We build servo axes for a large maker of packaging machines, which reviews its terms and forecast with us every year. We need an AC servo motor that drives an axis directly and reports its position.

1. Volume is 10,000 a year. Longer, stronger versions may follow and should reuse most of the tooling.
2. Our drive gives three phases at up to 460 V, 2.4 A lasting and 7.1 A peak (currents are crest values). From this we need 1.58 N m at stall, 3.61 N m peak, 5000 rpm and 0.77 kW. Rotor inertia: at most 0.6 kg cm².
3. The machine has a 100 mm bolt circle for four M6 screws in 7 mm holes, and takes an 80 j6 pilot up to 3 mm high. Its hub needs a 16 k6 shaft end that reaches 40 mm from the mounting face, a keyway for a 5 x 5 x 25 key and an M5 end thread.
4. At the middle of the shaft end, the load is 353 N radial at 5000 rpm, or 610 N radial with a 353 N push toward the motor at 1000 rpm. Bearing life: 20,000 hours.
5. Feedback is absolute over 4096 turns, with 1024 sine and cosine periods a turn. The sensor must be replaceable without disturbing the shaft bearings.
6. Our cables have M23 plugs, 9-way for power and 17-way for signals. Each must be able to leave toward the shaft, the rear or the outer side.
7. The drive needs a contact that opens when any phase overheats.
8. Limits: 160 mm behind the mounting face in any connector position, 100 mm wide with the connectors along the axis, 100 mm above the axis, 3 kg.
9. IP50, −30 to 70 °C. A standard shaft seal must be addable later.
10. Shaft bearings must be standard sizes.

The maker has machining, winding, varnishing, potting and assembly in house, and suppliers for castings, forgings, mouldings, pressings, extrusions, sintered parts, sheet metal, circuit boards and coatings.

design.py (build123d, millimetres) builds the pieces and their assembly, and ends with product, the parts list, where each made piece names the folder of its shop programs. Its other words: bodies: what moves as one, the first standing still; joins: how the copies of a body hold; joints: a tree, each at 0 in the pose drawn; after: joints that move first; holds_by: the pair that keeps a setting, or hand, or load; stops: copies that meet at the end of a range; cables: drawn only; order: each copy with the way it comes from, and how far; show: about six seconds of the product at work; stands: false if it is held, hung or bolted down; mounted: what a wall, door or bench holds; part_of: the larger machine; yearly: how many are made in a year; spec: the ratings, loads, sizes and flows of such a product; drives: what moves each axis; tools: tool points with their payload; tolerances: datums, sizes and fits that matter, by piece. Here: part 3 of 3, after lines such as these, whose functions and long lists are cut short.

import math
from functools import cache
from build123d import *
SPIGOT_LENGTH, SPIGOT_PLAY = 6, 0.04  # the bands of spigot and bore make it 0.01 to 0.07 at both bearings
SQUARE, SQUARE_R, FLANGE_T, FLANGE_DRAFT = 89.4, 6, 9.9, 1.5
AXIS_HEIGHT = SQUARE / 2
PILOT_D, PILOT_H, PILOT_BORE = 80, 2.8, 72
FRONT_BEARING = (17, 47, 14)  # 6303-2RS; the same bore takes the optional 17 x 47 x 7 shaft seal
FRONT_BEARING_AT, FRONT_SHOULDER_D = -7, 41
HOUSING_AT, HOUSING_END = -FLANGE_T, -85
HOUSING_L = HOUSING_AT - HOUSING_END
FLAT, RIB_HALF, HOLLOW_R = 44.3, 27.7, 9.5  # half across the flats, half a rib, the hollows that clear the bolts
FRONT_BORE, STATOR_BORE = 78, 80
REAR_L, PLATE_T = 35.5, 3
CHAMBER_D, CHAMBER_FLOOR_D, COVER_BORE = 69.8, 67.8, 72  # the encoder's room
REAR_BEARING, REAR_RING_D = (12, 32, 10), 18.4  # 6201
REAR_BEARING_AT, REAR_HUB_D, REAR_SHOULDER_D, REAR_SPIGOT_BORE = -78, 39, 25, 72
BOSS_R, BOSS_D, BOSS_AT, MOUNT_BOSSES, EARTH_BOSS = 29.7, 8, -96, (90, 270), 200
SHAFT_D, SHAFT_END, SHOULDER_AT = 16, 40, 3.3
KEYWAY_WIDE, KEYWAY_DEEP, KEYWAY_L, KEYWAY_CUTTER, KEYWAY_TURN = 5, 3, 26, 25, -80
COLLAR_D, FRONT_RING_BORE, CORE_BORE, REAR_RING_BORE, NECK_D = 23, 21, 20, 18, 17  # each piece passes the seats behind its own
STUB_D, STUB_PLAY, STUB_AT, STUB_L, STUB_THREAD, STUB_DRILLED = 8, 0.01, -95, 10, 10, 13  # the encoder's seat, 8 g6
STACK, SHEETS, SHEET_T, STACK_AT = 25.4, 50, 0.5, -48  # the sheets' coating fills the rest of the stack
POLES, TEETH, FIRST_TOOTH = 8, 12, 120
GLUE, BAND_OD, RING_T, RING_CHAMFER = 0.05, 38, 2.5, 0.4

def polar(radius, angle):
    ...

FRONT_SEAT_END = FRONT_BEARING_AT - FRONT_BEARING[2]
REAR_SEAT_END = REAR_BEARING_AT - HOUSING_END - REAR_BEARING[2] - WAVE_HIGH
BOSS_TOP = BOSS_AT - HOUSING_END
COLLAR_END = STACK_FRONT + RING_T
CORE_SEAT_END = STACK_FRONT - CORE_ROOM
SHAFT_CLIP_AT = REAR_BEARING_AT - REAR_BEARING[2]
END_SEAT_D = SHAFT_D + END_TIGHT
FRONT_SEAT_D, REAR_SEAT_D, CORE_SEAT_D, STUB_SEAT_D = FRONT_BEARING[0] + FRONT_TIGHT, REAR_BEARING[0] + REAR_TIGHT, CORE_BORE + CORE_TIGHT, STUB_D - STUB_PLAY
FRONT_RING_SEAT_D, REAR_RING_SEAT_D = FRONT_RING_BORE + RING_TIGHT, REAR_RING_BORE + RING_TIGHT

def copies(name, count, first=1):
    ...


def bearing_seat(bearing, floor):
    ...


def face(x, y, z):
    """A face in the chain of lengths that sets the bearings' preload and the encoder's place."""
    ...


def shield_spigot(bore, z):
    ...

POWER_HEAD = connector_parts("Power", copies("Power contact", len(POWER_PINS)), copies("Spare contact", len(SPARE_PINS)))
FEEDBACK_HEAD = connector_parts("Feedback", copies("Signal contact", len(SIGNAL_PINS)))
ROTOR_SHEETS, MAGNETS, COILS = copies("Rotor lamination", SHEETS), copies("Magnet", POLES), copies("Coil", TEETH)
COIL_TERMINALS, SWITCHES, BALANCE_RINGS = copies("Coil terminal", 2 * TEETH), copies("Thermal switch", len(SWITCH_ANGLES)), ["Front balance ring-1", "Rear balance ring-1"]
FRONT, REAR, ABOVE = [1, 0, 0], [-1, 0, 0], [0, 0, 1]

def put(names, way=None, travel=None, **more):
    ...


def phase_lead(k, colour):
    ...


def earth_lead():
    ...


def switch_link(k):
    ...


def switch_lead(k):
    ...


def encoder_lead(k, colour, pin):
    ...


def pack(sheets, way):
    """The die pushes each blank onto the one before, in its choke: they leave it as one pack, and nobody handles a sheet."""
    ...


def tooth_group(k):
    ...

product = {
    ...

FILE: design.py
    # The drive is a unit of its own, and holds the stop circuit and the safe torque-off; the leads end at the two connectors.
    # Motor: three phases from the drive, up to 460 V, 2.4 A lasting and 7.1 A peak (crest). Power contacts A, B, C > 0.5 mm2 PTFE leads (U brown, V black, W blue) >
    #   connection board > terminals > four coils a phase > star point.
    # Earth: contact D > lug and screw of its own in the rear housing > stator housing > front flange, each joint over two turned, unpainted faces
    #   that four M4 screws clamp. The core is earthed by its shrink fit and its key pin, the connectors by the bare pad and their screws.
    # Encoder: 9 V, 80 mA from the drive on feedback contacts 11 and 12; sine, cosine and data pairs on 1 to 6, to the drive's feedback input.
    # Thermal switches: one on each phase, in series, as a dry contact on feedback contacts 13 and 14, to the drive's thermal input. There is no brake and no fan.
    "cables": [
        *(phase_lead(k, colour) for k, colour in enumerate(("brown", "black", "blue"))),
        earth_lead(),
        *(switch_lead(k) for k in range(2)),
        *(switch_link(k) for k in range(2)),
        *(encoder_lead(k, *lead) for k, lead in enumerate(zip(("black", "white", "red", "pink", "green", "grey", "orange", "blue"), (1, 2, 3, 4, 5, 6, 11, 12)))),
    ],
    "order": [
        *(tooth_group(k) for k in range(TEETH)),
        {"group": "stator", "steps": [put("@tooth 1"), *(put(f"@tooth {k + 1}", REAR, 58) for k in range(1, TEETH)), put(SWITCHES, REAR, 15), put("Connection board-1", REAR, 15)]},
        {"group": "rotor core", "steps": pack(ROTOR_SHEETS, REAR)},
        # The bare shaft stands on its collar in a tube anvil for each press; the rear bearing follows once the band is cured and the rotor balanced.
        {"group": "rotor", "steps": [put("Shaft-1"), put("Front balance ring-1", REAR, 80), put("@rotor core", REAR, 80), put("Rear balance ring-1", REAR, 50),
                                     *(put(name, [0, *polar(1, KEYWAY_TURN + k * 360 / POLES)], 15) for k, name in enumerate(MAGNETS)), put("Magnet band-1", in_place="wound"),
                                     put(["Rear bearing outer ring-1", "Rear bearing inner ring-1"], REAR, 32), put("Shaft circlip-1", REAR, 22)]},
        # A tube anvil bears the front bearing's inner ring, and a sleeve presses on the shoulder of the encoder's stub: no force goes through the balls.
        {"group": "front end", "steps": [put("Front flange-1"), put(["Front bearing outer ring-1", "Front bearing inner ring-1", *copies("Front bearing seal", 2)], FRONT, 30),
                                         put("Bearing shim-1", FRONT, 15), put("Bore circlip-1", FRONT, 15), put("Front O-ring-1", REAR, 15), put("@rotor", REAR, 70)]},
        {"group": "rear end", "steps": [put("Rear housing-1"), put("Rear O-ring-1", FRONT, 15), put("Wave washer-1", FRONT, 18),
                                        put(copies("Lead grommet", 2), FRONT, 15)]},
        {"group": "cover", "steps": [put("Rear cover-1"), put("Cover O-ring-1", FRONT, 10)]},
        put("Stator housing-1"),
        put("Stator key pin-1", [0, 0, -1], 10),
        put("@stator", REAR, 70),  # the housing is at 180 C, and shrinks onto the welded ring; the notch of tooth 6 slides over the pin
        put("Encapsulant-1", in_place="poured"),  # rear end up, round a mandrel in the bore, until the board and its joints are under the resin
        put("@rear end", REAR, 20),
        put(copies("Housing screw, thread lock", 4, 5), REAR, 50),
        put("@front end", FRONT, 105),
        put(copies("Housing screw, thread lock", 4), FRONT, 22),
        put(["Earth lug-1", "Earth lug sleeve-1"], REAR, 32),
        put("Earth spring washer-1", REAR, 32),
        put("Earth screw-1", REAR, 36),
        put(["Encoder spring mount-1", "Encoder body-1", "Encoder board-1", "Encoder shaft-1"], REAR, 32),
        put(["Encoder screw, thread lock-1", *copies("Mount screw, thread lock", 2)], REAR, 36),
        put(copies("Base O-ring", 2), ABOVE, 10),
        *(put([f"{kind} connector {part}-1" for part in ("base", "swivel ring", "swivel seal")], ABOVE, 10) for kind in ("Power", "Feedback")),
        put(copies("Base screw, thread lock", 8), ABOVE, 22),
        put(POWER_HEAD, ABOVE, 20),
        put(FEEDBACK_HEAD, ABOVE, 45),
        put("Encoder plug-1", REAR, 12),
        put("Cable tie-1", in_place="tied"),
        put("@cover", REAR, 15),
        put(copies("Cover screw", 4), REAR, 15),
        put("Warning label-1", [0, -1, 0], 10),
        put("Warning label-2", [0, 1, 0], 10),
        put("Rating plate-1", [0, 0, -1], 10),
        put("Serial label-1", FRONT, 15),
    ],
    "tolerances": {
        "Front flange": {"datums": [[0, SQUARE / 2 - 2, 0], [PILOT_D / 2, 0, 1]],  # mounting face and pilot, 80 j6
                         "features": [{"at": [PILOT_D / 2, 0, 1], "size": [-0.007, 0.012], "ra": 1.6}, bearing_seat(FRONT_BEARING, FRONT_SEAT_END),
                                      {**shield_spigot(FRONT_BORE, -FLANGE_T - 1), "position": 0.03},
                                      face(0, FLAT - 1, -FLANGE_T), face(FRONT_SHOULDER_D / 2 + 1.5, 0, FRONT_SEAT_END)]},
        "Rear housing": {"datums": [[0, FLAT - 1, 0], [(STATOR_BORE - SPIGOT_PLAY) / 2, 0, 1]],
                         "features": [shield_spigot(STATOR_BORE, 1), bearing_seat(REAR_BEARING, REAR_SEAT_END), face(REAR_SHOULDER_D / 2 + 1.5, 0, REAR_SEAT_END),
                                      {"at": [COVER_BORE / 2, 0, SPIGOT_LENGTH / 2 - REAR_L], "size": "H8", "ra": 1.6}, {**face(BOSS_D / 3, BOSS_R, BOSS_TOP), "place": 0.1}]},
        "Rear cover": {"features": [{"at": [(COVER_BORE - SPIGOT_PLAY) / 2, 0, 1], "size": "h8", "ra": 1.6}]},
        "Stator housing": {"general": "ISO 2768-mK", "datums": [[0, FLAT - 1, -HOUSING_L], [STATOR_BORE / 2, 0, STACK_AT - HOUSING_AT]], "features": [
            {"at": [STATOR_BORE / 2, 0, STACK_AT - HOUSING_AT], "size": [-0.03, 0]},
            {"at": [FRONT_BORE / 2, 0, -SPIGOT_LENGTH / 2], "size": [-0.03, 0], "position": 0.03}, face(0, FLAT - 1, 0)]},
        "Shaft": {"general": "ISO 2768-mK", "datums": [[COLLAR_D / 2 - 1.5, 0, FRONT_SEAT_END], [FRONT_SEAT_D / 2, 0, FRONT_BEARING_AT - 4]], "features": [
            {"at": [-END_SEAT_D / 2, 0, SHAFT_END / 2], "size": [-0.005, 0.006], "position": 0.02, "ra": 0.8},  # 16 k6
            {"at": [FRONT_SEAT_D / 2, 0, FRONT_BEARING_AT - 4], "size": "js5", "ra": 0.4},
            {"at": [REAR_SEAT_D / 2, 0, SHAFT_CLIP_AT + 4], "size": "js5", "position": 0.01, "ra": 0.4},
            {"at": [STUB_SEAT_D / 2, 0, STUB_AT - STUB_L / 2], "size": [-0.004, 0.005], "position": 0.01, "ra": 0.8},  # 8 g6
            *({"at": [diameter / 2, 0, z], "size": "h7"} for diameter, z in ((FRONT_RING_SEAT_D, COLLAR_END - 1), (REAR_RING_SEAT_D, CORE_SEAT_END - 1))),
            face(NECK_D / 2 - 1.5, 0, REAR_BEARING_AT), {**face(STUB_D / 2 + 1, 0, STUB_AT), "place": 0.1}, {**face(REAR_RING_SEAT_D / 2 + 0.6, 0, CORE_SEAT_END), "place": 0.1}]},
        **{name: {"features": [{"at": [bore / 2, 0, RING_T / 2], "size": "H7"}]} for name, bore in (("Front balance ring", FRONT_RING_BORE), ("Rear balance ring", REAR_RING_BORE))},
    },
    "show": [{"move": {"power swivel": 150, "feedback swivel": -200}, "seconds": 1.5},
             {"move": {"shaft": 180}, "seconds": 0.7}, {"move": {"shaft": -180}, "seconds": 0.9},
             {"move": {"shaft": 1440}, "seconds": 2.2, "steady": True}, {"move": {"power swivel": 0, "feedback swivel": 0}, "seconds": 1.2}],
    "spec": {"grams": 2700, "volts": 460, "watts": 770, "ip": 50, "rpm": 5000, "celsius": [-30, 70], "mates": [["Front flange-1", "PCD 100"], ["Shaft-1", "M5"]],
             "loads": [{"on": "Shaft-1", "newtons": 610, "way": [0, 0, -1], "at": [SHAFT_END / 2, 0, AXIS_HEIGHT]}, {"joint": "shaft", "newton_metres": 3.61},
                       {"on": "Shaft-1", "newtons": 353, "way": REAR, "at": [SHAFT_END, 0, AXIS_HEIGHT]}]},  # the radial and the axial rating at 1000 rpm, and the peak torque
}
